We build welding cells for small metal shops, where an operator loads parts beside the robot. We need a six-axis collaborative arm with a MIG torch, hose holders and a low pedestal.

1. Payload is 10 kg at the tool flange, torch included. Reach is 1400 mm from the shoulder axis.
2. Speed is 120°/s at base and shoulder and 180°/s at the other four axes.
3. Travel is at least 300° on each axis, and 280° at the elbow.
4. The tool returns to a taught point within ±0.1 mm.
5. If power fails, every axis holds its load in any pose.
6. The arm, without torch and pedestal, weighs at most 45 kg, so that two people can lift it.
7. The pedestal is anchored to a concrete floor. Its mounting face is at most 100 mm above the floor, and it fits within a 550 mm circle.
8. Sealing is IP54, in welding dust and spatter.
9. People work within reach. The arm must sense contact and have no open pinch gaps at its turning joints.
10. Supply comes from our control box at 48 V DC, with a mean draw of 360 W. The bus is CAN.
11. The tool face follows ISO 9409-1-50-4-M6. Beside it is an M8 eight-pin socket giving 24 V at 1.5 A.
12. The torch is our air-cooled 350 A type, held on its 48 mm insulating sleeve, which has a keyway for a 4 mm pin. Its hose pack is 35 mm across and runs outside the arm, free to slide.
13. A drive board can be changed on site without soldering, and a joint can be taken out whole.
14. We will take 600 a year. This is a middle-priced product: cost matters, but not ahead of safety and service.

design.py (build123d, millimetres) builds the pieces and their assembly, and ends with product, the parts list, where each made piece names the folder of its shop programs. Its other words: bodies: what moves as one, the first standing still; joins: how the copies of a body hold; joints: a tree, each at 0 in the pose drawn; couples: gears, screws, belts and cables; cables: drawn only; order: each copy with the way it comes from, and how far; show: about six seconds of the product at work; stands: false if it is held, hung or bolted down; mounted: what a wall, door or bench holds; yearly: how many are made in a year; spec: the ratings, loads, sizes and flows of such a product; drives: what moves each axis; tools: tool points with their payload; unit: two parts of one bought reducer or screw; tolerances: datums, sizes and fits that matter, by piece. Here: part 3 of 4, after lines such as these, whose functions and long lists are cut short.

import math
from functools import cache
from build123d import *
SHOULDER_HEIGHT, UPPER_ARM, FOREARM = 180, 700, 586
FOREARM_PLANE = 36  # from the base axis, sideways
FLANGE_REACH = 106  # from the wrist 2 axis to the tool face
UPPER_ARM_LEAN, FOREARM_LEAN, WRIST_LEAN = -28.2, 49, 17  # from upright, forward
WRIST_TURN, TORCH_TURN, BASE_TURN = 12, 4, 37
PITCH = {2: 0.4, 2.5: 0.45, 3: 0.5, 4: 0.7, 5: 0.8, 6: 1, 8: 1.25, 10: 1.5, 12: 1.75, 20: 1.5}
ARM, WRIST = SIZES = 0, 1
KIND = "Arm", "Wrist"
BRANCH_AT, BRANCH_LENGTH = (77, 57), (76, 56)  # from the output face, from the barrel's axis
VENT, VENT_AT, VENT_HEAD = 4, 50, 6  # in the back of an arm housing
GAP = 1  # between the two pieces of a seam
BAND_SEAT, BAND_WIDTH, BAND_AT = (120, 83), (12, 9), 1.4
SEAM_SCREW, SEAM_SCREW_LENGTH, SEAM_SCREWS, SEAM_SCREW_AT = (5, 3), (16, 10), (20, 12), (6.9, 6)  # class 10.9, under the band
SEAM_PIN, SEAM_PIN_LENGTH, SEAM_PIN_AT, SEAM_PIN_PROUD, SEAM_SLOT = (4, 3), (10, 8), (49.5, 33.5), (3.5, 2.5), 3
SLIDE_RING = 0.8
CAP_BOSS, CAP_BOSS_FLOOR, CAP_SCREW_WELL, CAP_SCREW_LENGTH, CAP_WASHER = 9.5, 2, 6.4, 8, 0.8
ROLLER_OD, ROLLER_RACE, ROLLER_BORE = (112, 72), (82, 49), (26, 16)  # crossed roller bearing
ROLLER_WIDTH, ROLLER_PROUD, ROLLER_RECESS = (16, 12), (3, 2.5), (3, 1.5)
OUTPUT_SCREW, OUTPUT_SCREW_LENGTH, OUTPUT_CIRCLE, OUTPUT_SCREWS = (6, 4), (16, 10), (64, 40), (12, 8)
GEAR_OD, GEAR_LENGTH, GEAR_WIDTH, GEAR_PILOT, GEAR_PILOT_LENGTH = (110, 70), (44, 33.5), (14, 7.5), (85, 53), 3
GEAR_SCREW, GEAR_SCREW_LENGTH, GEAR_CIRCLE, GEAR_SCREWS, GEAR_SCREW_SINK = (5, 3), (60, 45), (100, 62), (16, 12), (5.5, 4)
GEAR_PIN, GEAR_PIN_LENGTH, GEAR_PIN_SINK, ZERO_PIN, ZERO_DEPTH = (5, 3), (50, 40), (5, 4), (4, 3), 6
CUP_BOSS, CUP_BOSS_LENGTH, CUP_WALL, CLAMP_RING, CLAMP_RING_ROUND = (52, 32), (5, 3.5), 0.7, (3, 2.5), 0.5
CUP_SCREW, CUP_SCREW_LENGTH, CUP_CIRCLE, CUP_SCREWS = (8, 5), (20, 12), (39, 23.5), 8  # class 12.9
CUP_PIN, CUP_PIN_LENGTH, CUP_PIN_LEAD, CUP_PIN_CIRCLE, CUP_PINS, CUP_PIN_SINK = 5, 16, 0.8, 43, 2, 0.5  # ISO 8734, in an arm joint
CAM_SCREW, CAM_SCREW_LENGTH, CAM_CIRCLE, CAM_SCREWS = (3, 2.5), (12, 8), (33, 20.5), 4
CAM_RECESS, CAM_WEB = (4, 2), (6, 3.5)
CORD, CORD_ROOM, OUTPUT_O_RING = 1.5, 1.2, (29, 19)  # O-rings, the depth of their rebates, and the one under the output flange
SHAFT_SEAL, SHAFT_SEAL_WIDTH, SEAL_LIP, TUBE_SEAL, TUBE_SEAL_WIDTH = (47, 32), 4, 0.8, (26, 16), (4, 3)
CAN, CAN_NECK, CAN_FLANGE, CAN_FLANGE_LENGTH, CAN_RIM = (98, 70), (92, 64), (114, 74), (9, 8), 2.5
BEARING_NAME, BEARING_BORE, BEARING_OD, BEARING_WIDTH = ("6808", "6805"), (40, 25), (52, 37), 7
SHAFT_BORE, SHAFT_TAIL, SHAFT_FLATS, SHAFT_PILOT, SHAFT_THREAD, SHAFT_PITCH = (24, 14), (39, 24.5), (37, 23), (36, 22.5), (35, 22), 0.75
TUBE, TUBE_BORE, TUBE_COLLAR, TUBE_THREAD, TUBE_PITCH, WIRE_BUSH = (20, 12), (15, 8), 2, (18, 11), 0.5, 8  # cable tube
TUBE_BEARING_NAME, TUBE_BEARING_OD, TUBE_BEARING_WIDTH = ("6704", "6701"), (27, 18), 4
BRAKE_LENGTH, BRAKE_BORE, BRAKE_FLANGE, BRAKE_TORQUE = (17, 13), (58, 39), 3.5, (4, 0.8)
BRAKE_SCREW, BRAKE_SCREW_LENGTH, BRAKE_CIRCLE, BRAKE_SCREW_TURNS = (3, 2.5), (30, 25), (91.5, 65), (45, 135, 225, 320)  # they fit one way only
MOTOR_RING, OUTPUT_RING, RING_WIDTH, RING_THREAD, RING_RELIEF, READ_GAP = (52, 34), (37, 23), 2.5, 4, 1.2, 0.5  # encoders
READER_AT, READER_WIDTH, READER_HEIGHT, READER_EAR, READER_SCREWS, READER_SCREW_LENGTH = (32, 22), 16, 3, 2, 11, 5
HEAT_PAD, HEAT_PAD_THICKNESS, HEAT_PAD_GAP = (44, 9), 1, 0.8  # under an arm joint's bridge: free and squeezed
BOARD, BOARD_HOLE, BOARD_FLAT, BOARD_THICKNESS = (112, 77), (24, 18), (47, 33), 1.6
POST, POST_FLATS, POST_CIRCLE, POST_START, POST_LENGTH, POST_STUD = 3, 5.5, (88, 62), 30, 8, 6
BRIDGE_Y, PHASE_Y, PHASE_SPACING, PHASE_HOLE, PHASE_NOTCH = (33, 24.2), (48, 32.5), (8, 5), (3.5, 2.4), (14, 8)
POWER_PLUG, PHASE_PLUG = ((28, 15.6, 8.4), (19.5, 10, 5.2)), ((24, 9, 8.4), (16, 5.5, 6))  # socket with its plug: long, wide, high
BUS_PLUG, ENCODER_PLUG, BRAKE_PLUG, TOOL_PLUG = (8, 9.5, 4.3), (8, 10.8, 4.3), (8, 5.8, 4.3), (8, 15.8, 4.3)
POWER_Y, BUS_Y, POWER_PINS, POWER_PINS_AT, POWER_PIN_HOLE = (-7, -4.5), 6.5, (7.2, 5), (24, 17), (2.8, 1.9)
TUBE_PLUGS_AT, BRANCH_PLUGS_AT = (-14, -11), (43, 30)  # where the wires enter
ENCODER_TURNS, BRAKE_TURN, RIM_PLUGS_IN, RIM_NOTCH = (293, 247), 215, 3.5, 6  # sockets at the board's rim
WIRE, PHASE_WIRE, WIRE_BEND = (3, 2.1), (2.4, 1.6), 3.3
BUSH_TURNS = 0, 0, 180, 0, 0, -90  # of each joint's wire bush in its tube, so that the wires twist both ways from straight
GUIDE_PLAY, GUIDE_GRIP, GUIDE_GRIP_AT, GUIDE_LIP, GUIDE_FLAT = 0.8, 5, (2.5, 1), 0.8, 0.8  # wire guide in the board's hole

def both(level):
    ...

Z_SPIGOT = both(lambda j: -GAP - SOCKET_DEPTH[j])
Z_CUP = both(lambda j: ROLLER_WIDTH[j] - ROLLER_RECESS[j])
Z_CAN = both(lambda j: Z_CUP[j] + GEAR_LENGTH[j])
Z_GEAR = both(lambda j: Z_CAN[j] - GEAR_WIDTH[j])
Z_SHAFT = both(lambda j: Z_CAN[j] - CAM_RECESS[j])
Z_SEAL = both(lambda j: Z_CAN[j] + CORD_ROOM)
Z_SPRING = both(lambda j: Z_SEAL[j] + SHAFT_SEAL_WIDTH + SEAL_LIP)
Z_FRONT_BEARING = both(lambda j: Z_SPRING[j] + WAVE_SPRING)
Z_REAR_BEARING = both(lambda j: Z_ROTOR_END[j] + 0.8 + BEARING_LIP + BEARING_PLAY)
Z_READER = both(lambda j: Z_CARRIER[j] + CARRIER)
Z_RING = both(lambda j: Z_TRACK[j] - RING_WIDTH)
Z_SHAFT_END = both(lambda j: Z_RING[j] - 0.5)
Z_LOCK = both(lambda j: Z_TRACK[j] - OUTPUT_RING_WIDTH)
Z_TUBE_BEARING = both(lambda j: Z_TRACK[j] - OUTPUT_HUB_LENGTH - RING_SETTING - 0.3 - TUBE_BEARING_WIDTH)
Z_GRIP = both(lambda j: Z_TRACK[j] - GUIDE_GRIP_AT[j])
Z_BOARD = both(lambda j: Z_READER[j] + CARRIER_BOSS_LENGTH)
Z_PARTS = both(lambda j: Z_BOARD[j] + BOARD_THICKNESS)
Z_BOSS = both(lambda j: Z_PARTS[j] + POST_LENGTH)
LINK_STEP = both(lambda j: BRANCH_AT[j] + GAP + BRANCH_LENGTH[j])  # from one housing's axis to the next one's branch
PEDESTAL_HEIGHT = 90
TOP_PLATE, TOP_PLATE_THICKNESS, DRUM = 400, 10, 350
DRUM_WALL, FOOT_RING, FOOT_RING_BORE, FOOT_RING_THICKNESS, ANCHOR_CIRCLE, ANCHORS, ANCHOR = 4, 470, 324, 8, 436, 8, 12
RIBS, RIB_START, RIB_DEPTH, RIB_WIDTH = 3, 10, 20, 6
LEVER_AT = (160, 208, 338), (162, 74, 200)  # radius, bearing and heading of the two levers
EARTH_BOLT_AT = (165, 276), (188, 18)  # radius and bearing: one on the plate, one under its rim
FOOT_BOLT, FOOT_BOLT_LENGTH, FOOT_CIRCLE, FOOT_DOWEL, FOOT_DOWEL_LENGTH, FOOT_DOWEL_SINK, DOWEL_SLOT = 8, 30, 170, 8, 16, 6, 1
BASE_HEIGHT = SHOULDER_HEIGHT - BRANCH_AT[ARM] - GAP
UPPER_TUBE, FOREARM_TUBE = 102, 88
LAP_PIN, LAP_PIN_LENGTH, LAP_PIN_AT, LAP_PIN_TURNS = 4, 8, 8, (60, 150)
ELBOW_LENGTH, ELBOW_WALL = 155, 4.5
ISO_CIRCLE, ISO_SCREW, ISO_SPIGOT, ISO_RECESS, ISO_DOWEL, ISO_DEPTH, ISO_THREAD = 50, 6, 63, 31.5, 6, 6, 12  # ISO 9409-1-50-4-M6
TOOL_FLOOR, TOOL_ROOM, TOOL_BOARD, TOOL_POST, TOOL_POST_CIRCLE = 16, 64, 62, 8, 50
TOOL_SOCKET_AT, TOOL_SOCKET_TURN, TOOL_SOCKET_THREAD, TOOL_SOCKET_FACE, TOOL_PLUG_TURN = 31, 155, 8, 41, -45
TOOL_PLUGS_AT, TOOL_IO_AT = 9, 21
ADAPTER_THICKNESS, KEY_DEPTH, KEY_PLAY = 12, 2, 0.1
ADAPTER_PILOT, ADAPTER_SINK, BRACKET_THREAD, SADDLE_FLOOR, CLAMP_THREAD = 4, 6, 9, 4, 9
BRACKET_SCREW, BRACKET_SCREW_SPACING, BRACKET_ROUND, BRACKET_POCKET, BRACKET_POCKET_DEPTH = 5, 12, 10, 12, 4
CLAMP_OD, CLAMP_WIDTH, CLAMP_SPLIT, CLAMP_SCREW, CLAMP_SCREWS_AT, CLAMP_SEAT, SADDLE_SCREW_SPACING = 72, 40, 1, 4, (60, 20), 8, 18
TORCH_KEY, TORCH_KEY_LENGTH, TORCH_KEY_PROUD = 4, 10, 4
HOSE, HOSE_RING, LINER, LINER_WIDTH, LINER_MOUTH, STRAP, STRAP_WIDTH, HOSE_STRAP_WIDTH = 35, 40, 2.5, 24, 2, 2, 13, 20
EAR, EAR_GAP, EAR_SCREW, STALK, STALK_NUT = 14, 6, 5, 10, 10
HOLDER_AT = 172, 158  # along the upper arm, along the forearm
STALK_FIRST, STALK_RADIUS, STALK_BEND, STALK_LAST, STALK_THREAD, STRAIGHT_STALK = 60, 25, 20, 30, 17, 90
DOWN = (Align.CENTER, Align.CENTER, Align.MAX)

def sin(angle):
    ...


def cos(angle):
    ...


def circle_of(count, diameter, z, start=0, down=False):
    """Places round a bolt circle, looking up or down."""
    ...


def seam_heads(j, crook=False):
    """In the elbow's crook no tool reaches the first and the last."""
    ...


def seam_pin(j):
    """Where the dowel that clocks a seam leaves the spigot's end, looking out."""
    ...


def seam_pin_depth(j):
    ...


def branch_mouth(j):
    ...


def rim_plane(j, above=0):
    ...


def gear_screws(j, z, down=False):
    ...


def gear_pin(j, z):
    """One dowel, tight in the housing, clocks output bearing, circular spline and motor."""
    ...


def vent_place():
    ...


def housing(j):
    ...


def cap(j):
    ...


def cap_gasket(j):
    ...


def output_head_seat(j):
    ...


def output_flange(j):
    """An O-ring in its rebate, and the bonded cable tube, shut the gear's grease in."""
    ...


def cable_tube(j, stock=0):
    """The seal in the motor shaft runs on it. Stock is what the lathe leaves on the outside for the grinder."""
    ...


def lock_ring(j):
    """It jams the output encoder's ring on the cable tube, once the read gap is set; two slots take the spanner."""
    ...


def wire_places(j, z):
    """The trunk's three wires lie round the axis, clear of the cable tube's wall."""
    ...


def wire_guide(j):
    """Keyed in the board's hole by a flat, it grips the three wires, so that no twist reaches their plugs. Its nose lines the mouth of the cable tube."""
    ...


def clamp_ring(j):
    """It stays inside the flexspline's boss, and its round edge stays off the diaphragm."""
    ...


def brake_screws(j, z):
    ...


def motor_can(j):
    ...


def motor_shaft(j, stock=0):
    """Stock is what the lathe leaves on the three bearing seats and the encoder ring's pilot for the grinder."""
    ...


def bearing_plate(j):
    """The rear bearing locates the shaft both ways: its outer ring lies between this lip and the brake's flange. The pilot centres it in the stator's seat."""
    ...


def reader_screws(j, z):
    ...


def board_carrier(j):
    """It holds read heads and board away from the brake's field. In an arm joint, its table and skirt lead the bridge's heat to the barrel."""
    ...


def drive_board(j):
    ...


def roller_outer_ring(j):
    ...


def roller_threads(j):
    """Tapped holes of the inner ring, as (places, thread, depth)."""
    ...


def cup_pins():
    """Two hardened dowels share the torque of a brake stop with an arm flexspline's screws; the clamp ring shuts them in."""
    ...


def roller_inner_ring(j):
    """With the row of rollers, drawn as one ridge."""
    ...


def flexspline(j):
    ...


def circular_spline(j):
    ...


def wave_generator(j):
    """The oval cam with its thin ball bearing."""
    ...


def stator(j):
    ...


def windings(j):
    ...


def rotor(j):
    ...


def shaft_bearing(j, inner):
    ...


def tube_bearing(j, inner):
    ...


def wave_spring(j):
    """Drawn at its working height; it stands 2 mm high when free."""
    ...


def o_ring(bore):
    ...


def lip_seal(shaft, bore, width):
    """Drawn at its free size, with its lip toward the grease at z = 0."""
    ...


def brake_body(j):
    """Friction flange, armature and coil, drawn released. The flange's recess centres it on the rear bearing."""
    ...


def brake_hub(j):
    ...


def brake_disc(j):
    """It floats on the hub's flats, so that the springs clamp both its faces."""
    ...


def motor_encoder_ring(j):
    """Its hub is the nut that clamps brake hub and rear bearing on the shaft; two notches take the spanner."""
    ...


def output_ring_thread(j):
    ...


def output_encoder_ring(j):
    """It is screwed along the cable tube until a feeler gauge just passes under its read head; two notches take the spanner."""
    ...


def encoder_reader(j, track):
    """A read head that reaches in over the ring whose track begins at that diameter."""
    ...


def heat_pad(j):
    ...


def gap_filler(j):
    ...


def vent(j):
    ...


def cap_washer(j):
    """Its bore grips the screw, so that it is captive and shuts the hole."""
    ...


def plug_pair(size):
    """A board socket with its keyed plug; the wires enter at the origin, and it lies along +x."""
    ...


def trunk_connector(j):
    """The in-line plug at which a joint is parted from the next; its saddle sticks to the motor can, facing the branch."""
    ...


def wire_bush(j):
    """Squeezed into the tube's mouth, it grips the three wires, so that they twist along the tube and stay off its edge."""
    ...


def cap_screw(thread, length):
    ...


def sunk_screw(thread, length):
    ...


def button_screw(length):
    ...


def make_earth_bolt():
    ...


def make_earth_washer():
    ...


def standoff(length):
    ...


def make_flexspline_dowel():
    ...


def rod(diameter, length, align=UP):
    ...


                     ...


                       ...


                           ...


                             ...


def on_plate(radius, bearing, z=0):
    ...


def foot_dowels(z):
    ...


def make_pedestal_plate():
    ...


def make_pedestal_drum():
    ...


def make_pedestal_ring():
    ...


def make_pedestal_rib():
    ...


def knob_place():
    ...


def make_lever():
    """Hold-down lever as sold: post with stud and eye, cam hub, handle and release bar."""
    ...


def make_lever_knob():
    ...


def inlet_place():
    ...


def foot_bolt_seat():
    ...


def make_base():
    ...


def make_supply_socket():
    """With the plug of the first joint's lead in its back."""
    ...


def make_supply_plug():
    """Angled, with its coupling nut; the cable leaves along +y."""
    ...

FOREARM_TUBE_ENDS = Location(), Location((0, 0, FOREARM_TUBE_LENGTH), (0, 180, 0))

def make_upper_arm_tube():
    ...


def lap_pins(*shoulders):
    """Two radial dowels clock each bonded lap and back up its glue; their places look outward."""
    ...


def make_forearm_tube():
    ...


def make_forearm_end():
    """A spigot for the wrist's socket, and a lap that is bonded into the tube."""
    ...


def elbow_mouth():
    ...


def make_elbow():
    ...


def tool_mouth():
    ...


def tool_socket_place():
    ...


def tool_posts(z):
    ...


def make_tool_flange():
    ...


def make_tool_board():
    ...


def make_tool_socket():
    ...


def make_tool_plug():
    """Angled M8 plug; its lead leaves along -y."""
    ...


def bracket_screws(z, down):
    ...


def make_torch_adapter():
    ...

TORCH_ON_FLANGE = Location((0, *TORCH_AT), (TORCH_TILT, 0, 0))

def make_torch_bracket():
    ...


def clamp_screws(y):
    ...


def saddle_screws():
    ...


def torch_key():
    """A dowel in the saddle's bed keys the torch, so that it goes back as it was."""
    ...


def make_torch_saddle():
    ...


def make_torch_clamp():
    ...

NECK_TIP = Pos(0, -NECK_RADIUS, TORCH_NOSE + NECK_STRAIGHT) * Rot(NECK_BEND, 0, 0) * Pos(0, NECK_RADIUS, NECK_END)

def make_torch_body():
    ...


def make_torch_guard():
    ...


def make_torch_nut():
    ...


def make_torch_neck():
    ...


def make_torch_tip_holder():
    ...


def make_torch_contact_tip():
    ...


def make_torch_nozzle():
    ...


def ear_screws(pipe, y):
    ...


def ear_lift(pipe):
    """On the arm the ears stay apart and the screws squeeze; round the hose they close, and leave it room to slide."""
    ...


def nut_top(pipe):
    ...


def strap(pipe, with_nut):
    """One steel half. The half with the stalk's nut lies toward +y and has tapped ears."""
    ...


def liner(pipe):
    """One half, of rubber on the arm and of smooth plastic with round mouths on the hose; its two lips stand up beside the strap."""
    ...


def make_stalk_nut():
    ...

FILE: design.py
STALK_TIP = Pos(0, STALK_FIRST, STALK_RADIUS) * Rot(STALK_BEND, 0, 0) * Pos(0, STALK_LAST, -STALK_RADIUS)


def make_bent_stalk():
    with BuildPart() as stalk:
        with BuildLine(Plane.YZ) as path:
            straight = Line((0, 0), (STALK_FIRST, 0))
            bend = JernArc(straight @ 1, straight % 1, STALK_RADIUS, STALK_BEND)
            Line(bend @ 1, (STALK_TIP.position.Y, STALK_TIP.position.Z))
        with BuildSketch(Plane.XZ):
            Circle(STALK / 2)
        sweep(path=path.line)
    return stalk.part


# ================================================================ where the links stand
def frame(link, origin, x, z):
    return link * Plane(origin, x, z).location


FLOOR = Pos(0, 0, PEDESTAL_HEIGHT)
BASE = FLOOR * Rot(0, 0, BASE_TURN)
UPPER = FLOOR * Pos(LINK_STEP[ARM], 0, SHOULDER_HEIGHT) * Rot(UPPER_ARM_LEAN, 0, 0)
FORE = UPPER * Pos(FOREARM_PLANE - LINK_STEP[ARM], 0, UPPER_ARM) * Rot(FOREARM_LEAN - UPPER_ARM_LEAN, 0, 0)
WRIST_1 = FORE * Pos(LINK_STEP[WRIST], 0, FOREARM) * Rot(WRIST_LEAN - FOREARM_LEAN, 0, 0)
WRIST_2 = WRIST_1 * Pos(0, 0, -LINK_STEP[WRIST]) * Rot(0, 0, WRIST_TURN)
TOOL = WRIST_2 * Pos(0, -FLANGE_REACH, 0) * Rot(90, 0, 0) * Rot(0, 0, -TORCH_TURN)
TORCH = TOOL * TORCH_ON_FLANGE
TOOL_BOARD_PLACE = TOOL * Pos(0, 0, -TOOL_FLOOR - TOOL_POST) * Rot(180, 0, 0)

# Each joint's housing: z from its output face to its cap, x along its branch.
HOUSINGS = [FLOOR * Pos(0, 0, BASE_HEIGHT + GAP),
            frame(UPPER, (-BRANCH_AT[ARM], 0, 0), (0, 0, 1), (1, 0, 0)),
            frame(UPPER, (-BRANCH_AT[ARM], 0, UPPER_ARM), (0, 0, -1), (1, 0, 0)),
            frame(FORE, (BRANCH_AT[WRIST], 0, FOREARM), (0, 0, -1), (-1, 0, 0)),
            frame(WRIST_1, (0, 0, -BRANCH_AT[WRIST]), (-1, 0, 0), (0, 0, 1)),
            frame(WRIST_2, (0, -BRANCH_AT[WRIST], 0), (0, 0, 1), (0, 1, 0))]
BRANCHES = [place * branch_mouth(n // 3) for n, place in enumerate(HOUSINGS)]
# Each joint's output, in the socket of the piece that it drives or stands on.
OUTPUTS = [BASE * Pos(0, 0, BASE_HEIGHT + GAP), BRANCHES[0], FORE * elbow_mouth(), BRANCHES[4], BRANCHES[5], TOOL * tool_mouth()]
BUSHES = [output * Rot(0, 0, turn) for output, turn in zip(OUTPUTS, BUSH_TURNS)]
SEAMS = OUTPUTS[:3] + BRANCHES[1:3], OUTPUTS[3:5] + [BRANCHES[3], OUTPUTS[5]]
OUTPUT_SEAM = 0, 1, 2, 0, 1, 3
SEAM_HEADS = both(lambda j: [[seam * head for head in seam_heads(j, seam is OUTPUTS[2])] for seam in SEAMS[j]])
LAP_PINS = lap_pins(*[FORE * Pos(0, 0, ELBOW_LENGTH) * end for end in FOREARM_TUBE_ENDS])
LEVERS = [FLOOR * on_plate(*spot[:2]) * Rot(0, 0, spot[2]) for spot in LEVER_AT]
HOLDERS = [UPPER * Pos(0, 0, HOLDER_AT[0]), FORE * Pos(0, 0, HOLDER_AT[1])]
STALKS = [holder * Pos(0, nut_top(pipe) - STALK_NUT + 1, 0) for holder, pipe in zip(HOLDERS, (UPPER_TUBE, FOREARM_TUBE))]
HOSE_RINGS = [tip * Pos(0, nut_top(HOSE_RING) - STALK_NUT + 1, 0) * Rot(0, 0, 180) for tip in (STALKS[0] * STALK_TIP, STALKS[1] * Pos(0, STRAIGHT_STALK, 0))]
CLAMPS = list(zip(HOLDERS + HOSE_RINGS, (UPPER_TUBE, FOREARM_TUBE, HOSE_RING, HOSE_RING)))
HALF_TURN = Rot(0, 0, 180)


def plug_places(j):
    """All sockets are on top, under the cap: power and bus toward the branch and toward the cable tube, the others at the rim."""
    trunk = lambda y: [Location((x, y, Z_PARTS[j]), (0, 0, 180)) for x in (BRANCH_PLUGS_AT[j], TUBE_PLUGS_AT[j])]
    rim = lambda *turns: [Rot(0, 0, turn) * Pos(BOARD[j] / 2 - RIM_PLUGS_IN, 0, Z_PARTS[j]) * HALF_TURN for turn in turns]
    return {"power": trunk(POWER_Y[j]), "bus": trunk(BUS_Y), "phase": [Pos(-PHASE_PLUG[j][0] / 2, PHASE_Y[j], Z_PARTS[j])], "encoder": rim(*ENCODER_TURNS), "brake": rim(BRAKE_TURN)}


TOOL_PLUGS = {"power": Pos(TOOL_PLUGS_AT, POWER_Y[WRIST], BOARD_THICKNESS), "bus": Pos(TOOL_PLUGS_AT, BUS_Y, BOARD_THICKNESS),
              "tool": Rot(0, 0, -TOOL_SOCKET_TURN) * Pos(TOOL_IO_AT, 0, BOARD_THICKNESS) * HALF_TURN}

@cache
def joint_pieces(j):
    """All that a joint of this size holds: what carries it, its shape, its places, and how it is bought or made."""
    here, kind, plugs = [Location()], KIND[j].lower(), plug_places(j)
    made = lambda name, material, finish: {"folder": f"{kind}_{name}", "material": material, "finish": finish}
    bought = lambda name, material, finish, grams, **more: {"bought": name, "material": material, "finish": finish, "grams": grams[j], **more}
    screw = lambda thread, length: {"bought": f"ISO4762 M{thread[j]}x{length[j]}", "finish": "blackened steel"}
    holes = lambda sets: [thread_of(place, d, depth) for places, d, depth in sets for place in places]
    gear = ("high-torque strain wave reducer, cup component set 32, 120 to 1, 281 N m mean load, 459 N m peak, 892 N m momentary, 178 N m at 2000 rpm, hollow wave generator",
            "strain wave reducer, cup component set 20, 100 to 1, 40 N m, hollow wave generator")[j]
    motor = ("frameless torque motor 85 x 36, bore 51, 3.7 N m, 48 V, 4000 rpm free, 27 A", "frameless torque motor 60 x 10, bore 33, 0.5 N m, 48 V, 4000 rpm, 5.5 A")[j]
    roller = f"bolted crossed roller bearing {ROLLER_BORE[j]} x {ROLLER_OD[j]} x {ROLLER_WIDTH[j]}, sealed, static {(29.5, 10)[j]} kN"
    brake = f"spring-applied brake {BRAKE_TORQUE[j]} N m, 24 V, {(12, 8)[j]} W, hollow, with floating disc and hub, {CAN[j]} x {BRAKE_LENGTH[j]}"
    ball = f"ball bearing {BEARING_NAME[j]}-2RS, {BEARING_BORE[j]} x {BEARING_OD[j]} x {BEARING_WIDTH}"
    small_ball = f"ball bearing {TUBE_BEARING_NAME[j]}-2RS, {TUBE[j]} x {TUBE_BEARING_OD[j]} x {TUBE_BEARING_WIDTH}"
    shaft_bearings, in_shaft = [Pos(0, 0, Z_FRONT_BEARING[j]), Pos(0, 0, Z_REAR_BEARING[j])], [Pos(0, 0, Z_TUBE_BEARING[j])]
    seal = lambda grams, *sizes: bought("radial shaft seal {} x {} x {}".format(*sizes), "rubber NBR", "black rubber", grams)
    posts = lambda z: circle_of(3, POST_CIRCLE[j], z, POST_START)
    arm_only = {
        "flexspline dowel": ("output", lambda j: make_flexspline_dowel(), [place * Pos(0, 0, -CUP_PIN_LENGTH) for place in cup_pins()],
                             bought(f"hardened dowel pin {CUP_PIN} m6 x {CUP_PIN_LENGTH}, steel, ISO 8734", "hardened steel, 60 HRC", "ground steel", (2.47, 2.47))),
        "vent": ("housing", vent, [vent_place()], bought(f"press-in membrane vent for a hole of {VENT}", "TPE", "dark grey plastic", (0.1, 0.1))),
        "heat pad": ("housing", heat_pad, here, bought(f"thermal gap pad {HEAT_PAD[0]} x {HEAT_PAD[1]} x {HEAT_PAD_THICKNESS}, 6 W/mK, adhesive on one side", "silicone", "blue plastic", (1.2, 1.2))),
        "gap filler": ("housing", gap_filler, here, bought("two-part thermal gap filler, 3.5 W/mK", "silicone", "blue plastic", (2, 2)))}
    return (arm_only if j == ARM else {}) | {
        "housing": ("housing", housing, here, made("housing", "aluminium A356", WHITE)),
        "cap": ("housing", cap, here, made("cap", "PC-ABS", ORANGE)),
        "cap gasket": ("housing", cap_gasket, [rim_plane(j).location], made("cap_gasket", "foam", ORANGE)),
        "cap washer": ("housing", cap_washer, posts(Z_BOSS[j] + CAP_BOSS_FLOOR), bought(f"self-retaining sealing washer {POST} x {2 * POST} x {CAP_WASHER}", "PA6", "ivory plastic", (0.02, 0.02))),
        "cap screw": ("housing", lambda j: button_screw(CAP_SCREW_LENGTH), posts(Z_BOSS[j] + CAP_BOSS_FLOOR + CAP_WASHER),
                      {"bought": f"ISO7380 M{POST}x{CAP_SCREW_LENGTH}", "finish": "stainless steel"}),
        "roller bearing outer ring": ("housing", roller_outer_ring, here, bought(roller, "bearing steel", "bright steel", (460, 170))),
        "roller bearing inner ring": ("output", roller_inner_ring, here, bought(roller, "bearing steel", "bright steel", (630, 170), threads=holes(roller_threads(j)))),
        "circular spline": ("housing", circular_spline, here, bought(gear, "ductile iron", "grey steel", (440, 100))),
        "flexspline": ("output", flexspline, here, bought(gear, "alloy steel", "bright steel", (150, 55))),
        "wave generator": ("rotor", wave_generator, here, bought(gear, "bearing steel", "bright steel", (330, 75))),
        "clamp ring": ("output", clamp_ring, [Pos(0, 0, Z_CUP[j] + CUP_BOSS_LENGTH[j])], made("clamp_ring", "steel C45", "blackened steel")),
        "flexspline screw": ("output", lambda j: cap_screw(CUP_SCREW[j], CUP_SCREW_LENGTH[j]),
                             circle_of(CUP_SCREWS, CUP_CIRCLE[j], Z_CUP[j] + CUP_BOSS_LENGTH[j] + CLAMP_RING[j], 180 / CUP_SCREWS), screw(CUP_SCREW, CUP_SCREW_LENGTH)),
        "gear screw": ("housing", lambda j: cap_screw(GEAR_SCREW[j], GEAR_SCREW_LENGTH[j]), gear_screws(j, GEAR_SCREW_SINK[j], down=True), screw(GEAR_SCREW, GEAR_SCREW_LENGTH)),
        "gear dowel": ("housing", lambda j: rod(GEAR_PIN[j], GEAR_PIN_LENGTH[j]), [gear_pin(j, ROLLER_WIDTH[j] - GEAR_PIN_SINK[j])], dowel(GEAR_PIN[j], GEAR_PIN_LENGTH[j])),
        "O-ring": ("housing", lambda j: o_ring(GEAR_PILOT[j]), [Pos(0, 0, z + CORD_ROOM / 2) for z in (ROLLER_WIDTH[j], Z_CAN[j], Z_GEAR[j] - CORD_ROOM)], {"bought": f"ORING {GEAR_PILOT[j]}x{CORD}", "material": "rubber NBR"}),
        "output O-ring": ("output", lambda j: o_ring(OUTPUT_O_RING[j]), [Pos(0, 0, -ROLLER_PROUD[j] - CORD_ROOM / 2)], {"bought": f"ORING {OUTPUT_O_RING[j]}x{CORD}", "material": "rubber NBR"}),
        "output flange": ("output", output_flange, here, made("output_flange", "aluminium 7075-T6", "aluminium")),
        "output screw": ("output", lambda j: cap_screw(OUTPUT_SCREW[j], OUTPUT_SCREW_LENGTH[j]), circle_of(OUTPUT_SCREWS[j], OUTPUT_CIRCLE[j], output_head_seat(j), down=True), screw(OUTPUT_SCREW, OUTPUT_SCREW_LENGTH)),
        "cable tube": ("output", cable_tube, here, made("cable_tube", "alloy steel 42CrMo4", "bright steel")),
        "lock ring": ("output", lock_ring, here, made("lock_ring", "brass C360", "brass")),
        "wire guide": ("housing", wire_guide, here, made("wire_guide", "rubber NBR", "black rubber")),
        "wire bush": ("output", wire_bush, here, bought(f"three-hole sealing insert {TUBE_BORE[j]} x {WIRE_BUSH} for wires of {WIRE[j]}", "rubber NBR", "black rubber", (1.8, 0.5))),
        "motor can": ("housing", motor_can, here, made("motor_can", "aluminium 6061-T6", "aluminium")),
        "shaft seal": ("housing", lambda j: lip_seal(BEARING_BORE[j], SHAFT_SEAL[j], SHAFT_SEAL_WIDTH), [Pos(0, 0, Z_SEAL[j])], seal((3, 2), BEARING_BORE[j], SHAFT_SEAL[j], SHAFT_SEAL_WIDTH)),
        "tube seal": ("rotor", lambda j: lip_seal(TUBE[j], TUBE_SEAL[j], TUBE_SEAL_WIDTH[j]), [Pos(0, 0, Z_SHAFT[j])], seal((1.5, 0.5), TUBE[j], TUBE_SEAL[j], TUBE_SEAL_WIDTH[j])),
        "stator": ("housing", stator, here, bought(motor, "electrical steel", "grey steel", (540, 75))),  # with the copper in its slots
        "windings": ("housing", windings, here, bought(motor, "copper", "copper", (155, 50))),
        "rotor": ("rotor", rotor, here, bought(motor, "steel and NdFeB magnets", "nickel", (273, 50))),
        "motor shaft": ("rotor", motor_shaft, here, made("motor_shaft", "alloy steel 42CrMo4", "bright steel")),
        "cam screw": ("rotor", lambda j: cap_screw(CAM_SCREW[j], CAM_SCREW_LENGTH[j]), circle_of(CAM_SCREWS, CAM_CIRCLE[j], Z_SHAFT[j] - CAM_WEB[j], down=True), screw(CAM_SCREW, CAM_SCREW_LENGTH)),
        "shaft bearing outer ring": ("housing", lambda j: shaft_bearing(j, False), shaft_bearings, bought(ball, "bearing steel", "bright steel", (21, 14))),
        "shaft bearing inner ring": ("rotor", lambda j: shaft_bearing(j, True), shaft_bearings, bought(ball, "bearing steel", "bright steel", (12, 8))),
        "tube bearing outer ring": ("rotor", lambda j: tube_bearing(j, False), in_shaft, bought(small_ball, "bearing steel", "bright steel", (4, 2))),
        "tube bearing inner ring": ("output", lambda j: tube_bearing(j, True), in_shaft, bought(small_ball, "bearing steel", "bright steel", (2, 1))),
        "wave spring": ("housing", wave_spring, [Pos(0, 0, Z_SPRING[j])],
                        bought(f"wave spring washer for a {BEARING_OD[j]} bearing, free height 2", "spring steel", "blackened steel", (1.5, 1))),
        "bearing plate": ("housing", bearing_plate, here, made("bearing_plate", "aluminium 6061-T6", "aluminium")),
        "brake": ("housing", brake_body, here, bought(brake, "steel", "zinc steel", (550, 214))),
        "brake disc": ("rotor", brake_disc, here, bought(brake, "steel with friction lining", "dark grey paint", (32, 15))),
        "brake hub": ("rotor", brake_hub, here, bought(brake, "steel", "blackened steel", (24, 8))),
        "board carrier": ("housing", board_carrier, here, made("board_carrier", "aluminium 6061-T6", "aluminium")),
        "brake screw": ("housing", lambda j: cap_screw(BRAKE_SCREW[j], BRAKE_SCREW_LENGTH[j]), brake_screws(j, Z_READER[j]), screw(BRAKE_SCREW, BRAKE_SCREW_LENGTH)),
        "motor encoder ring": ("rotor", motor_encoder_ring, here,
                               bought(f"magnetic encoder ring {MOTOR_RING[j]}, 17 bit, on a hub M{SHAFT_THREAD[j]} x {SHAFT_PITCH}", "aluminium", "aluminium", (28, 10),
                                      threads=[thread_of(Pos(0, 0, Z_SHAFT_END[j]), SHAFT_THREAD[j], RING_THREAD + RING_RELIEF / 2, pitch=SHAFT_PITCH)])),
        "output encoder ring": ("output", output_encoder_ring, here,
                                bought(f"magnetic encoder ring {OUTPUT_RING[j]}, absolute 19 bit, on a hub M{TUBE_THREAD[j]} x {TUBE_PITCH}", "aluminium", "aluminium", (9, 4),
                                       threads=[thread_of(Pos(0, 0, Z_LOCK[j]), TUBE_THREAD[j], output_ring_thread(j), pitch=TUBE_PITCH)])),
        "motor encoder reader": ("housing", lambda j: encoder_reader(j, OUTPUT_RING[j] + 5), here, bought(f"magnetic encoder reader for ring {MOTOR_RING[j]}, 5 V", "FR4", "green plastic", (2, 2))),
        "output encoder reader": ("housing", lambda j: encoder_reader(j, TUBE[j] + 5), [HALF_TURN], bought(f"absolute magnetic encoder reader for ring {OUTPUT_RING[j]}, 5 V", "FR4", "green plastic", (2, 2))),
        "reader screw": ("housing", lambda j: cap_screw(2, READER_SCREW_LENGTH), reader_screws(j, Z_READER[j] + READER_EAR), {"bought": f"ISO4762 M2x{READER_SCREW_LENGTH}"}),
        "cap standoff": ("housing", lambda j: standoff(POST_LENGTH), posts(Z_PARTS[j]), standoff_entry(POST_LENGTH)),
        "drive board": ("housing", drive_board, [Pos(0, 0, Z_BOARD[j])], made("drive_board", "FR4", "green plastic")),
        "power connector": ("housing", lambda j: plug_pair(POWER_PLUG[j]), plugs["power"], power_connector(j)),
        "phase connector": ("housing", lambda j: plug_pair(PHASE_PLUG[j]), plugs["phase"],
                            bought(f"motor socket with keyed and latched flag plug, 3 poles at {PHASE_SPACING[j]} mm, {(45, 15)[j]} A", "PA6", "yellow plastic", (6, 2))),
        "trunk connector": ("housing", trunk_connector, here,
                            bought(f"keyed and latched in-line connector, 2 power poles {TRUNK_AMPS[j]}, 5 signal poles, on an adhesive saddle", "PA6", "yellow plastic", (12, 5))),
        "bus connector": ("housing", lambda j: plug_pair(BUS_PLUG), plugs["bus"], signal_connector(5)),
        "encoder connector": ("housing", lambda j: plug_pair(ENCODER_PLUG), plugs["encoder"], signal_connector(6)),
        "brake connector": ("housing", lambda j: plug_pair(BRAKE_PLUG), plugs["brake"], signal_connector(2)),
    }


def fitted(j, name):
    """The copies of one piece in the three joints of a size."""
    carrier, maker, places, _ = joint_pieces(j)[name]
    shape = maker(j)
    return copies(shape, [joint * place for joint in (OUTPUTS if carrier == "output" else HOUSINGS)[3 * j:3 * j + 3] for place in places])


def copies(shape, places):
    return [place * shape for place in places]


def point(place, *at):
    return [round(v, 4) for v in (place * Pos(*at)).position]


def way(place, *along):
    return [round(v, 6) for v in ((place * Pos(*along)).position - place.position).normalized()]


def thread_of(place, diameter, depth, male=False, pitch=None):
    return {"male": male, "d": diameter, "pitch": pitch or PITCH[diameter], "from": point(place, 0, 0, 0), "to": point(place, 0, 0, -depth)}


def standoff_entry(length):
    return {"bought": f"male-female hexagon standoff M3 x {length} + 6, 5.5 across flats, brass", "material": "brass", "finish": "brass", "grams": round(0.2225 * length, 2),
            "threads": [thread_of(Pos(0, 0, -0.75), POST, POST_STUD - 0.75, True), thread_of(Pos(0, 0, length), POST, POST_STUD)]}


def dowel(diameter, length):
    return {"bought": f"ISO2338 {diameter}x{length}"}


def power_connector(j):
    return {"bought": f"right-angle power socket with keyed plug, 2 poles at {POWER_PINS[j]} mm, {TRUNK_AMPS[j]}", "material": "PA6", "finish": "yellow plastic", "grams": (7, 2)[j]}


def signal_connector(pins):
    return {"bought": f"JST GH side-entry socket with plug, {pins} pins, 1 A", "material": "PA6", "finish": "ivory plastic", "grams": 0.4}


WHITE, ORANGE, GREY = "#f2f2f0 paint", "#f9480c plastic", "#8b9196 paint"
TRUNK_AMPS = "30 A, 60 A peak", "20 A, 30 A peak"

if __name__ == "__main__":
    assembly = Compound(children=[
        FLOOR * make_pedestal_plate(),  # Pedestal plate-1
        Pos(0, 0, FOOT_RING_THICKNESS) * make_pedestal_drum(),  # Pedestal drum-1
        make_pedestal_ring(),  # Pedestal ring-1
        *copies(make_pedestal_rib(), circle_of(RIBS, DRUM + RIB_DEPTH, FOOT_RING_THICKNESS, RIB_START)),  # Pedestal rib
        *copies(make_lever(), LEVERS),  # Hold-down lever
        LEVERS[0] * knob_place() * make_lever_knob(),  # Lever knob-1
        *copies(make_earth_washer(), (earth := [FLOOR * on_plate(*EARTH_BOLT_AT[0]), FLOOR * on_plate(*EARTH_BOLT_AT[1], -TOP_PLATE_THICKNESS) * Rot(180, 0, 0)])),  # Earth washer
        *copies(make_earth_bolt(), [place * Pos(0, 0, 2.5) for place in earth]),  # Earth bolt
        BASE * make_base(),  # Base-1
        *copies(rod(FOOT_DOWEL, FOOT_DOWEL_LENGTH), [BASE * p for p in foot_dowels(-FOOT_DOWEL_SINK)]),  # Base dowel
        *copies(cap_screw(FOOT_BOLT, FOOT_BOLT_LENGTH), [BASE * p for p in circle_of(4, FOOT_CIRCLE, foot_bolt_seat(), 45)]),  # Base bolt
        BASE * inlet_place() * make_supply_socket(),  # Supply socket-1
        BASE * inlet_place() * make_supply_plug(),  # Supply plug-1
        *fitted(ARM, "housing"),  # Arm housing
        *fitted(ARM, "vent"),  # Arm vent
        *fitted(ARM, "cap"),  # Arm cap
        *fitted(ARM, "cap gasket"),  # Arm cap gasket
        *fitted(ARM, "cap washer"),  # Arm cap washer
        *fitted(ARM, "cap screw"),  # Arm cap screw
        *fitted(ARM, "roller bearing outer ring"),  # Arm roller bearing outer ring
        *fitted(ARM, "roller bearing inner ring"),  # Arm roller bearing inner ring
        *fitted(ARM, "circular spline"),  # Arm circular spline
        *fitted(ARM, "flexspline"),  # Arm flexspline
        *fitted(ARM, "wave generator"),  # Arm wave generator
        *fitted(ARM, "clamp ring"),  # Arm clamp ring
        *fitted(ARM, "flexspline screw"),  # Arm flexspline screw
        *fitted(ARM, "flexspline dowel"),  # Arm flexspline dowel
        *fitted(ARM, "gear screw"),  # Arm gear screw
        *fitted(ARM, "gear dowel"),  # Arm gear dowel
        *fitted(ARM, "O-ring"),  # Arm O-ring
        *fitted(ARM, "output O-ring"),  # Arm output O-ring
        *fitted(ARM, "output flange"),  # Arm output flange
        *fitted(ARM, "output screw"),  # Arm output screw
        *fitted(ARM, "cable tube"),  # Arm cable tube
        *copies(wire_bush(ARM), BUSHES[:3]),  # Arm wire bush
        *fitted(ARM, "motor can"),  # Arm motor can
        *fitted(ARM, "shaft seal"),  # Arm shaft seal
        *fitted(ARM, "tube seal"),  # Arm tube seal
        *fitted(ARM, "stator"),  # Arm stator
        *fitted(ARM, "windings"),  # Arm windings
        *fitted(ARM, "rotor"),  # Arm rotor
        *fitted(ARM, "motor shaft"),  # Arm motor shaft
        *fitted(ARM, "cam screw"),  # Arm cam screw
        *fitted(ARM, "shaft bearing outer ring"),  # Arm shaft bearing outer ring
        *fitted(ARM, "shaft bearing inner ring"),  # Arm shaft bearing inner ring
        *fitted(ARM, "tube bearing outer ring"),  # Arm tube bearing outer ring
        *fitted(ARM, "tube bearing inner ring"),  # Arm tube bearing inner ring
        *fitted(ARM, "wave spring"),  # Arm wave spring
        *fitted(ARM, "bearing plate"),  # Arm bearing plate
        *fitted(ARM, "brake"),  # Arm brake
        *fitted(ARM, "brake disc"),  # Arm brake disc
        *fitted(ARM, "brake hub"),  # Arm brake hub
        *fitted(ARM, "board carrier"),  # Arm board carrier
        *fitted(ARM, "brake screw"),  # Arm brake screw
        *fitted(ARM, "motor encoder ring"),  # Arm motor encoder ring
        *fitted(ARM, "output encoder ring"),  # Arm output encoder ring
        *fitted(ARM, "lock ring"),  # Arm lock ring
        *fitted(ARM, "motor encoder reader"),  # Arm motor encoder reader
        *fitted(ARM, "output encoder reader"),  # Arm output encoder reader
        *fitted(ARM, "reader screw"),  # Arm reader screw
        *fitted(ARM, "heat pad"),  # Arm heat pad
        *fitted(ARM, "gap filler"),  # Arm gap filler
        *fitted(ARM, "cap standoff"),  # Arm cap standoff
        *fitted(ARM, "drive board"),  # Arm drive board
        *fitted(ARM, "wire guide"),  # Arm wire guide
        *fitted(ARM, "power connector"),  # Arm power connector
        *fitted(ARM, "phase connector"),  # Arm phase connector
        *fitted(ARM, "trunk connector"),  # Arm trunk connector
        *fitted(ARM, "bus connector"),  # Arm bus connector
        *fitted(ARM, "encoder connector"),  # Arm encoder connector
        *fitted(ARM, "brake connector"),  # Arm brake connector
        *fitted(WRIST, "housing"),  # Wrist housing
        *fitted(WRIST, "cap"),  # Wrist cap
        *fitted(WRIST, "cap gasket"),  # Wrist cap gasket
        *fitted(WRIST, "cap washer"),  # Wrist cap washer
        *fitted(WRIST, "cap screw"),  # Wrist cap screw
        *fitted(WRIST, "roller bearing outer ring"),  # Wrist roller bearing outer ring
        *fitted(WRIST, "roller bearing inner ring"),  # Wrist roller bearing inner ring
        *fitted(WRIST, "circular spline"),  # Wrist circular spline
        *fitted(WRIST, "flexspline"),  # Wrist flexspline
        *fitted(WRIST, "wave generator"),  # Wrist wave generator
        *fitted(WRIST, "clamp ring"),  # Wrist clamp ring
        *fitted(WRIST, "flexspline screw"),  # Wrist flexspline screw
        *fitted(WRIST, "gear screw"),  # Wrist gear screw
        *fitted(WRIST, "gear dowel"),  # Wrist gear dowel
        *fitted(WRIST, "O-ring"),  # Wrist O-ring
        *fitted(WRIST, "output O-ring"),  # Wrist output O-ring
        *fitted(WRIST, "output flange"),  # Wrist output flange
        *fitted(WRIST, "output screw"),  # Wrist output screw
        *fitted(WRIST, "cable tube"),  # Wrist cable tube
        *copies(wire_bush(WRIST), BUSHES[3:]),  # Wrist wire bush
        *fitted(WRIST, "motor can"),  # Wrist motor can
        *fitted(WRIST, "shaft seal"),  # Wrist shaft seal
        *fitted(WRIST, "tube seal"),  # Wrist tube seal
        *fitted(WRIST, "stator"),  # Wrist stator
        *fitted(WRIST, "windings"),  # Wrist windings
        *fitted(WRIST, "rotor"),  # Wrist rotor
        *fitted(WRIST, "motor shaft"),  # Wrist motor shaft
        *fitted(WRIST, "cam screw"),  # Wrist cam screw
        *fitted(WRIST, "shaft bearing outer ring"),  # Wrist shaft bearing outer ring
        *fitted(WRIST, "shaft bearing inner ring"),  # Wrist shaft bearing inner ring
        *fitted(WRIST, "tube bearing outer ring"),  # Wrist tube bearing outer ring
        *fitted(WRIST, "tube bearing inner ring"),  # Wrist tube bearing inner ring
        *fitted(WRIST, "wave spring"),  # Wrist wave spring
        *fitted(WRIST, "bearing plate"),  # Wrist bearing plate
        *fitted(WRIST, "brake"),  # Wrist brake
        *fitted(WRIST, "brake disc"),  # Wrist brake disc
        *fitted(WRIST, "brake hub"),  # Wrist brake hub
        *fitted(WRIST, "board carrier"),  # Wrist board carrier
        *fitted(WRIST, "brake screw"),  # Wrist brake screw
        *fitted(WRIST, "motor encoder ring"),  # Wrist motor encoder ring
        *fitted(WRIST, "output encoder ring"),  # Wrist output encoder ring
        *fitted(WRIST, "lock ring"),  # Wrist lock ring
        *fitted(WRIST, "motor encoder reader"),  # Wrist motor encoder reader
        *fitted(WRIST, "output encoder reader"),  # Wrist output encoder reader
        *fitted(WRIST, "reader screw"),  # Wrist reader screw
        *fitted(WRIST, "cap standoff"),  # Wrist cap standoff
        *fitted(WRIST, "drive board"),  # Wrist drive board
        *fitted(WRIST, "wire guide"),  # Wrist wire guide
        *fitted(WRIST, "power connector"),  # Wrist power connector
        *fitted(WRIST, "phase connector"),  # Wrist phase connector
        *fitted(WRIST, "trunk connector"),  # Wrist trunk connector
        *fitted(WRIST, "bus connector"),  # Wrist bus connector
        *fitted(WRIST, "encoder connector"),  # Wrist encoder connector
        *fitted(WRIST, "brake connector"),  # Wrist brake connector
        *copies(make_arm_band(), [seam * Pos(0, 0, -BAND_AT - BAND_WIDTH[ARM]) for seam in SEAMS[ARM]]),  # Arm band
        *copies(make_wrist_band(), [seam * Pos(0, 0, -BAND_AT - BAND_WIDTH[WRIST]) for seam in SEAMS[WRIST][:3]]),  # Wrist band
        SEAMS[WRIST][3] * Pos(0, 0, -BAND_AT - BAND_WIDTH[WRIST]) * make_wrist_band(),  # Tool band-1
        *copies(make_arm_slide_ring(), [seam * Pos(0, 0, -SLIDE_RING) for seam in SEAMS[ARM]]),  # Arm slide ring
        *copies(make_wrist_slide_ring(), [seam * Pos(0, 0, -SLIDE_RING) for seam in SEAMS[WRIST]]),  # Wrist slide ring
        *copies(rod(SEAM_PIN[ARM], SEAM_PIN_LENGTH[ARM]), [seam * seam_pin(ARM) * Pos(0, 0, -seam_pin_depth(ARM)) for seam in SEAMS[ARM]]),  # Arm seam dowel
        *copies(rod(SEAM_PIN[WRIST], SEAM_PIN_LENGTH[WRIST]), [seam * seam_pin(WRIST) * Pos(0, 0, -seam_pin_depth(WRIST)) for seam in SEAMS[WRIST]]),  # Wrist seam dowel
        *copies(sunk_screw(SEAM_SCREW[ARM], SEAM_SCREW_LENGTH[ARM]), sum(SEAM_HEADS[ARM], [])),  # Arm seam screw
        *copies(sunk_screw(SEAM_SCREW[WRIST], SEAM_SCREW_LENGTH[WRIST]), sum(SEAM_HEADS[WRIST], [])),  # Wrist seam screw
        BRANCHES[1] * make_upper_arm_tube(),  # Upper arm tube-1
        FORE * make_elbow(),  # Elbow-1
        FORE * Pos(0, 0, ELBOW_LENGTH) * make_forearm_tube(),  # Forearm tube-1
        BRANCHES[3] * make_forearm_end(),  # Forearm end-1
        *copies(rod(LAP_PIN, LAP_PIN_LENGTH), [place * Pos(0, 0, -LAP_PIN_LENGTH) for place in LAP_PINS]),  # Lap dowel
        TOOL * make_tool_flange(),  # Tool flange-1
        *copies(standoff(TOOL_POST), [TOOL * p for p in tool_posts(-TOOL_FLOOR)]),  # Tool standoff
        TOOL_BOARD_PLACE * make_tool_board(),  # Tool board-1
        *copies(button_screw(6), [TOOL * p for p in tool_posts(-TOOL_FLOOR - TOOL_POST - BOARD_THICKNESS)]),  # Tool board screw
        TOOL_BOARD_PLACE * TOOL_PLUGS["power"] * plug_pair(POWER_PLUG[WRIST]),  # Tool power connector-1
        TOOL_BOARD_PLACE * TOOL_PLUGS["bus"] * plug_pair(BUS_PLUG),  # Tool bus connector-1
        TOOL_BOARD_PLACE * TOOL_PLUGS["tool"] * plug_pair(TOOL_PLUG),  # Tool signal connector-1
        TOOL * tool_socket_place() * make_tool_socket(),  # Tool socket-1
        TOOL * tool_socket_place() * Rot(0, 0, TOOL_PLUG_TURN) * make_tool_plug(),  # Tool plug-1
        TOOL * make_torch_adapter(),  # Torch adapter-1
        TOOL * Pos(0, ISO_CIRCLE / 2, -ISO_DEPTH) * rod(ISO_DOWEL, 2 * ISO_DEPTH),  # Adapter dowel-1
        *copies(cap_screw(ISO_SCREW, 16), [TOOL * p for p in circle_of(4, ISO_CIRCLE, ADAPTER_THICKNESS - ISO_SCREW, 45)]),  # Adapter screw
        TOOL * make_torch_bracket(),  # Torch bracket-1
        *copies(cap_screw(BRACKET_SCREW, 16), [TOOL * p for p in bracket_screws(ADAPTER_SINK - ADAPTER_PILOT, True)]),  # Bracket screw
        TORCH * make_torch_saddle(),  # Torch saddle-1
        TORCH * torch_key() * Pos(0, 0, TORCH_KEY_PROUD - TORCH_KEY_LENGTH) * rod(TORCH_KEY, TORCH_KEY_LENGTH),  # Torch key-1
        *copies(cap_screw(BRACKET_SCREW, 12), [TORCH * p for p in saddle_screws()]),  # Saddle screw
        TORCH * make_torch_clamp(),  # Torch clamp-1
        *copies(cap_screw(CLAMP_SCREW, 16), [TORCH * p for p in clamp_screws(CLAMP_SEAT)]),  # Torch clamp screw
        TORCH * make_torch_body(),  # Torch body-1
        TORCH * make_torch_guard(),  # Torch bend guard-1
        TORCH * make_torch_nut(),  # Torch neck nut-1
        TORCH * make_torch_neck(),  # Torch neck-1
        TORCH * NECK_TIP * make_torch_tip_holder(),  # Torch tip holder-1
        TORCH * NECK_TIP * make_torch_contact_tip(),  # Torch contact tip-1
        TORCH * NECK_TIP * make_torch_nozzle(),  # Torch nozzle-1
        HOLDERS[0] * strap(UPPER_TUBE, True),  # Upper arm strap with nut-1
        HOLDERS[0] * HALF_TURN * strap(UPPER_TUBE, False),  # Upper arm strap-1
        *copies(liner(UPPER_TUBE), [HOLDERS[0], HOLDERS[0] * HALF_TURN]),  # Upper arm liner
        HOLDERS[1] * strap(FOREARM_TUBE, True),  # Forearm strap with nut-1
        HOLDERS[1] * HALF_TURN * strap(FOREARM_TUBE, False),  # Forearm strap-1
        *copies(liner(FOREARM_TUBE), [HOLDERS[1], HOLDERS[1] * HALF_TURN]),  # Forearm liner
        *copies(strap(HOSE_RING, True), HOSE_RINGS),  # Hose strap with nut
        *copies(strap(HOSE_RING, False), [ring * HALF_TURN for ring in HOSE_RINGS]),  # Hose strap
        *copies(liner(HOSE_RING), [ring * turn for ring in HOSE_RINGS for turn in (Location(), HALF_TURN)]),  # Hose liner
        *copies(cap_screw(EAR_SCREW, 16), [clamp * p for clamp, pipe in CLAMPS[:2] for p in ear_screws(pipe, -ear_lift(pipe) - 2 * STRAP)]),  # Strap screw
        *copies(cap_screw(EAR_SCREW, 10), [ring * p for ring in HOSE_RINGS for p in ear_screws(HOSE_RING, -2 * STRAP)]),  # Hose strap screw

        *copies(make_stalk_nut(), [clamp * Location((0, nut_top(pipe), 0), (-90, 0, 0)) for clamp, pipe in CLAMPS]),  # Stalk nut
        STALKS[0] * make_bent_stalk(),  # Bent stalk-1
        STALKS[1] * Rot(90, 0, 0) * rod(STALK, STRAIGHT_STALK, DOWN),  # Straight stalk-1
    ])


# ================================================================ bodies, joins and order
LINKS = "base", "shoulder", "upper arm", "forearm", "wrist 1", "wrist 2", "tool end"
AXES = "J1 base", "J2 shoulder", "J3 elbow", "J4 wrist 1", "J5 wrist 2", "J6 wrist 3"
HOUSING_LINK, OUTPUT_LINK = (1, 2, 2, 3, 4, 5), (0, 1, 3, 4, 5, 6)
SEAM_LINK = (0, 1, 3, 2, 2), (4, 5, 3, 6)
JOINTS = range(6)


def named(piece, count, first=1):
    return [f"{piece}-{first + k}" for k in range(count)]


def of(n, *names):
    """The copies of these pieces in joint n."""
    counts = [len(joint_pieces(n // 3)[name][2]) for name in names]
    return [copy for name, count in zip(names, counts) for copy in named(f"{KIND[n // 3]} {name}", count, n % 3 * count + 1)]


def seam_screws(j, k):
    return named(f"{KIND[j]} seam screw", len(SEAM_HEADS[j][k]), sum(map(len, SEAM_HEADS[j][:k])) + 1)


def seam_copy(j, k, name):
    return "Tool band-1" if (j, k, name) == (WRIST, 3, "band") else f"{KIND[j]} {name}-{k + 1}"


def holder_copies(k):
    link = ("Upper arm", "Forearm")[k]
    return [f"{link} strap with nut-1", f"{link} strap-1", *named(f"{link} liner", 2), f"Hose strap with nut-{k + 1}", f"Hose strap-{k + 1}", *named("Hose liner", 2, 2 * k + 1),
            *named("Strap screw", 2, 2 * k + 1), *named("Hose strap screw", 2, 2 * k + 1), f"Stalk nut-{k + 1}", f"Stalk nut-{k + 3}", ("Bent stalk-1", "Straight stalk-1")[k]]


TORCH_PARTS = ["Torch body-1", "Torch bend guard-1", "Torch neck nut-1", "Torch neck-1", "Torch tip holder-1", "Torch contact tip-1", "Torch nozzle-1"]
TOOL_CONNECTORS = ["Tool power connector-1", "Tool bus connector-1", "Tool signal connector-1"]
CONNECTORS = "power connector", "phase connector", "bus connector", "encoder connector", "brake connector"


def bodies():
    found = {link: [] for link in LINKS} | {f"{axis} rotor": [] for axis in AXES}
    for n in JOINTS:
        carriers = {"housing": LINKS[HOUSING_LINK[n]], "output": LINKS[OUTPUT_LINK[n]], "rotor": f"{AXES[n]} rotor"}
        for name, (carrier, *_) in joint_pieces(n // 3).items():
            found[carriers[carrier]] += of(n, name)
    for j in SIZES:
        for k, link in enumerate(SEAM_LINK[j]):
            found[LINKS[link]] += seam_screws(j, k) + [seam_copy(j, k, name) for name in ("band", "slide ring", "seam dowel")]
    found["upper arm"] += ["Upper arm tube-1", *holder_copies(0)]
    found["forearm"] += ["Elbow-1", "Forearm tube-1", "Forearm end-1", *named("Lap dowel", 4), *holder_copies(1)]
    found["tool end"] += ["Tool flange-1", *named("Tool standoff", 3), "Tool board-1", *named("Tool board screw", 3), *TOOL_CONNECTORS, "Tool socket-1", "Tool plug-1",
                          "Torch adapter-1", "Adapter dowel-1", *named("Adapter screw", 4), "Torch bracket-1", *named("Bracket screw", 2), "Torch saddle-1", "Torch key-1",
                          *named("Saddle screw", 2), "Torch clamp-1", *named("Torch clamp screw", 4), *TORCH_PARTS]
    return found


def joint_joins(n):
    """Nothing that is bonded keeps a joint from being taken apart: each bond lies within one spare part."""
    one = lambda name: of(n, name)[0]
    arm_only = [[one("vent"), one("housing"), "press"], *[[part, one("board carrier"), "glue"] for part in of(n, "heat pad", "gap filler")],
                *[[pin, one("roller bearing inner ring"), "press"] for pin in of(n, "flexspline dowel")]] if n // 3 == ARM else []
    return [[one("stator"), one("motor can"), "glue"], [one("rotor"), one("motor shaft"), "glue"], [one("cable tube"), one("output flange"), "glue"],
            *[[part, one("motor shaft"), "press"] for part in of(n, "shaft bearing inner ring", "tube bearing outer ring", "tube seal")], [one("shaft seal"), one("motor can"), "press"],
            [one("gear dowel"), one("housing"), "press"], [seam_copy(n // 3, OUTPUT_SEAM[n], "seam dowel"), one("output flange"), "press"], *arm_only,
            [one("wire bush"), one("cable tube"), "press"], [one("wire guide"), one("drive board"), "press"],
            [one("cap gasket"), one("housing"), "glue"], [one("trunk connector"), one("motor can"), "glue"],
            *[[connector, one("drive board"), "solder"] for connector in of(n, *CONNECTORS)]]


def put(names, place=None, along=(0, 0, 1), travel=150):
    step = {"put": [names] if isinstance(names, str) else names}
    return step | {"from": way(place, *along), "travel": travel} if place else step


def joint_steps(n):
    """One joint, built aside on the bench without its cap."""
    j, axis, here = n // 3, AXES[n], HOUSINGS[n]
    rear = lambda *names: put(of(n, *names), here)
    front = lambda *names: put(of(n, *names), here, (0, 0, -1))
    group = lambda name, *steps: {"group": f"{axis} {name}", "steps": list(steps)}
    outer, inner, rings = of(n, "shaft bearing outer ring"), of(n, "shaft bearing inner ring"), of(n, "O-ring")
    seam_dowel, ring = [put(seam_copy(j, OUTPUT_SEAM[n], name), here, (0, 0, -1)) for name in ("seam dowel", "slide ring")]
    arm_only = [put(of(n, "vent"), here, (-1, 0, 0), 20), {"put": of(n, "gap filler"), "in_place": "poured"}, rear("heat pad")] if j == ARM else []
    cup_dowels = [rear("flexspline dowel")] if j == ARM else []
    return [group("shaft", put(of(n, "motor shaft")), rear("rotor"), put([outer[0], inner[0]], here, (0, 0, -1)), front("tube seal"), rear("tube bearing outer ring", "tube bearing inner ring")),
            group("motor", put(of(n, "motor can")), front("shaft seal"), rear("stator", "windings"), rear("wave spring"), put(f"@{axis} shaft", here), rear("bearing plate"),
                  put([outer[1], inner[1]], here), rear("brake hub"), rear("brake", "brake disc"), rear("board carrier"), rear("brake screw"), rear("motor encoder ring"),
                  front("wave generator"), front("cam screw"), put(rings[1], here, (0, 0, -1))),
            group("cup", put(of(n, "roller bearing outer ring", "roller bearing inner ring")), rear("flexspline"), *cup_dowels, rear("clamp ring"), rear("flexspline screw")),
            group("output", put(of(n, "output flange")), seam_dowel, front("cable tube"), front("wire bush"), rear("output O-ring")),
            group("board", put(of(n, "drive board")), rear(*CONNECTORS), front("wire guide")),
            group("joint", put(of(n, "housing")), front("gear dowel"), put(rings[0], here, (0, 0, -1)), put(f"@{axis} cup", here, (0, 0, -1)), put(rings[2], here), rear("circular spline"),
                  put(f"@{axis} motor", here), front("gear screw"), put(f"@{axis} output", here, (0, 0, -1)), front("output screw"), rear("output encoder ring"),
                  rear("motor encoder reader", "output encoder reader"), rear("reader screw"), rear("lock ring"), *arm_only, put(f"@{axis} board", here), rear("cap standoff"),
                  put(of(n, "trunk connector"), here, (1, 0, 0), 50), ring)]


def spigot_steps(j, k):
    """Dowel and slide ring of a seam that doesn't turn."""
    return [put(seam_copy(j, k, name), SEAMS[j][k], (0, 0, -1), 30) for name in ("seam dowel", "slide ring")]


def seam_steps(j, k, part, toward=1):
    """A part slides home at a seam, and the radial screws go in."""
    return [put(part, SEAMS[j][k], (0, 0, toward), 40), *[put(name, head, travel=20) for name, head in zip(seam_screws(j, k), SEAM_HEADS[j][k])]]


def holder_steps(k):
    nut, plain, nut_liner, plain_liner, hose_nut, hose_plain, hose_nut_liner, hose_plain_liner, *screws, arm_lock, hose_lock, stalk = holder_copies(k)
    arm, ring, back, ahead = HOLDERS[k], HOSE_RINGS[k], (0, 1, 0), (0, -1, 0)
    return [{"group": f"holder {k + 1}", "steps": [put([nut, nut_liner]), put(arm_lock, arm, back, 20), put(stalk, arm, back, 20), put(hose_lock, ring, ahead, 20),
                                                    put([hose_nut, hose_nut_liner], ring, ahead, 20)]},
            put(f"@holder {k + 1}", arm, back, 60), put([plain, plain_liner], arm, ahead, 60), put(screws[:2], arm, ahead, 30),
            put([hose_plain, hose_plain_liner], ring, ahead, 30), put(screws[2:], ring, ahead, 30)]


def order():
    # Every screw that carries load is set with thread lock and tightened to a torque, and each gear is greased before its joint is shut.
    # The trunk's wires are threaded through guide, tube and bush before their plugs go on, and lie straight near the middle of the joint's range.
    # A joint leaves the bench wired and tested, with its read gap set and its zero stored. At each seam the lead's loop is drawn out and plugged in
    # before the spigot goes in, and the spigot is held on the socket's floor while the radial screws are tightened crosswise.
    down, inlet, socket = (0, 0, -1), BASE * inlet_place(), TOOL * tool_socket_place()
    return [
        put("Pedestal ring-1"), put("Pedestal drum-1", FLOOR), put(named("Pedestal rib", RIBS), FLOOR), put("Pedestal plate-1", FLOOR),
        put(named("Base dowel", 2), FLOOR), put("Base-1", FLOOR), put(named("Base bolt", 4), FLOOR),
        put("Supply socket-1", inlet, travel=30), put("Supply plug-1", inlet, travel=30), put(named("Hold-down lever", 2), FLOOR), put("Lever knob-1", LEVERS[0] * knob_place(), travel=20),
        put("Earth washer-1", FLOOR), put("Earth bolt-1", FLOOR), put("Earth washer-2", FLOOR, down, 20), put("Earth bolt-2", FLOOR, down, 20),
        *[step for n in JOINTS for step in joint_steps(n)],
        {"group": "upper arm tube", "steps": [put("Upper arm tube-1"), *spigot_steps(ARM, 3), *spigot_steps(ARM, 4)]},
        {"group": "forearm tube", "steps": [put("Elbow-1"), put("Forearm tube-1", FORE), put("Forearm end-1", FORE),
                                            *[put(name, place, travel=20) for name, place in zip(named("Lap dowel", 4), LAP_PINS)], *spigot_steps(WRIST, 2)]},
        {"group": "tool board", "steps": [put("Tool board-1"), put(TOOL_CONNECTORS, TOOL, down)]},
        {"group": "tool flange", "steps": [put("Tool flange-1"), put(named("Tool standoff", 3), TOOL, down), put("@tool board", TOOL, down), put(named("Tool board screw", 3), TOOL, down),
                                           put("Tool socket-1", socket)]},
        {"group": "torch bracket", "steps": [put("Torch bracket-1"), put("Torch adapter-1", TOOL, down), put(named("Bracket screw", 2), TOOL, down),
                                             put("Torch saddle-1", TORCH, (0, 1, 0)), put(named("Saddle screw", 2), TORCH, (0, 1, 0)), put("Torch key-1", TORCH, (0, 1, 0))]},
        *seam_steps(ARM, 0, f"@{AXES[0]} joint"), *seam_steps(ARM, 1, f"@{AXES[1]} joint"), *seam_steps(ARM, 3, "@upper arm tube"), *seam_steps(ARM, 4, f"@{AXES[2]} joint", -1),
        *seam_steps(ARM, 2, "@forearm tube", -1), *seam_steps(WRIST, 2, f"@{AXES[3]} joint", -1), *seam_steps(WRIST, 0, f"@{AXES[4]} joint", -1),
        *seam_steps(WRIST, 1, f"@{AXES[5]} joint", -1), *seam_steps(WRIST, 3, "@tool flange", -1),
        {"put": named("Arm band", 5) + named("Wrist band", 3) + ["Tool band-1"], "in_place": "threaded"},  # each waits on its link and is stretched over the screws into its seat
        *[put(of(n, name), HOUSINGS[n], travel=60) for n in JOINTS for name in ("cap gasket", "cap", "cap washer", "cap screw")],
        put("Adapter dowel-1", TOOL, travel=20), put("@torch bracket", TOOL, travel=30), put(named("Adapter screw", 4), TOOL, travel=20),
        put(TORCH_PARTS, TORCH, (0, 1, 0), 60), put("Torch clamp-1", TORCH, (0, 1, 0), 60), put(named("Torch clamp screw", 4), TORCH, (0, 1, 0), 40), put("Tool plug-1", socket, travel=20),
        *holder_steps(0), *holder_steps(1)]


# ================================================================ cables
def stop(body, place, at, along):
    return [body, point(place, *at), way(place, *along)]


def reverse(stops):
    return [[body, at, [-v for v in along]] for body, at, along in stops[::-1]]


def plug_entry(j, k):
    """Where the k-th wire of the trunk (0 V, 48 V, bus) enters its plug: sideways, and above the board."""
    return (BUS_Y, BUS_PLUG[2] / 2) if k == 2 else (POWER_Y[j] + (k - 0.5) * POWER_PINS[j], POWER_PLUG[j][2] / 2)


def side_by_side(diameter, k):
    return (k - 1) * (diameter + 0.2)


def flat_loop(body, place, side, *rows):
    """Slack that lets a plug be reached. Each row is x, y, z and a heading; side is to the left of that line."""
    return [stop(body, place, (x - side * sin(heading), y + side * cos(heading), z), (cos(heading), sin(heading), 0)) for x, y, z, heading in rows]


def via_tube(n, k):
    """From the board down the cable tube and out of the output flange; the wires twist between the guide and the bush."""
    j, here, body = n // 3, HOUSINGS[n], LINKS[HOUSING_LINK[n]]
    (y, high), half_way = plug_entry(j, k), here * Rot(0, 0, (here.inverse() * BUSHES[n]).orientation.Z / 2)
    down = lambda link, place, *levels: [stop(link, place * wire_places(j, z)[k], (0, 0, 0), (0, 0, -1)) for z in levels]
    return [stop(body, here, (TUBE_PLUGS_AT[j], y, Z_PARTS[j] + high), (1, 0, 0)), *down(body, here, Z_RING[j], Z_GRIP[j] - GUIDE_GRIP), *down(body, half_way, Z_GRIP[j] / 2),
            *down(LINKS[OUTPUT_LINK[n]], BUSHES[n], Z_SPIGOT[j] + WIRE_BUSH, Z_SPIGOT[j])]


def trunk_x(j):
    return BRANCH_PLUGS_AT[j] + WIRE_BEND * WIRE[j]
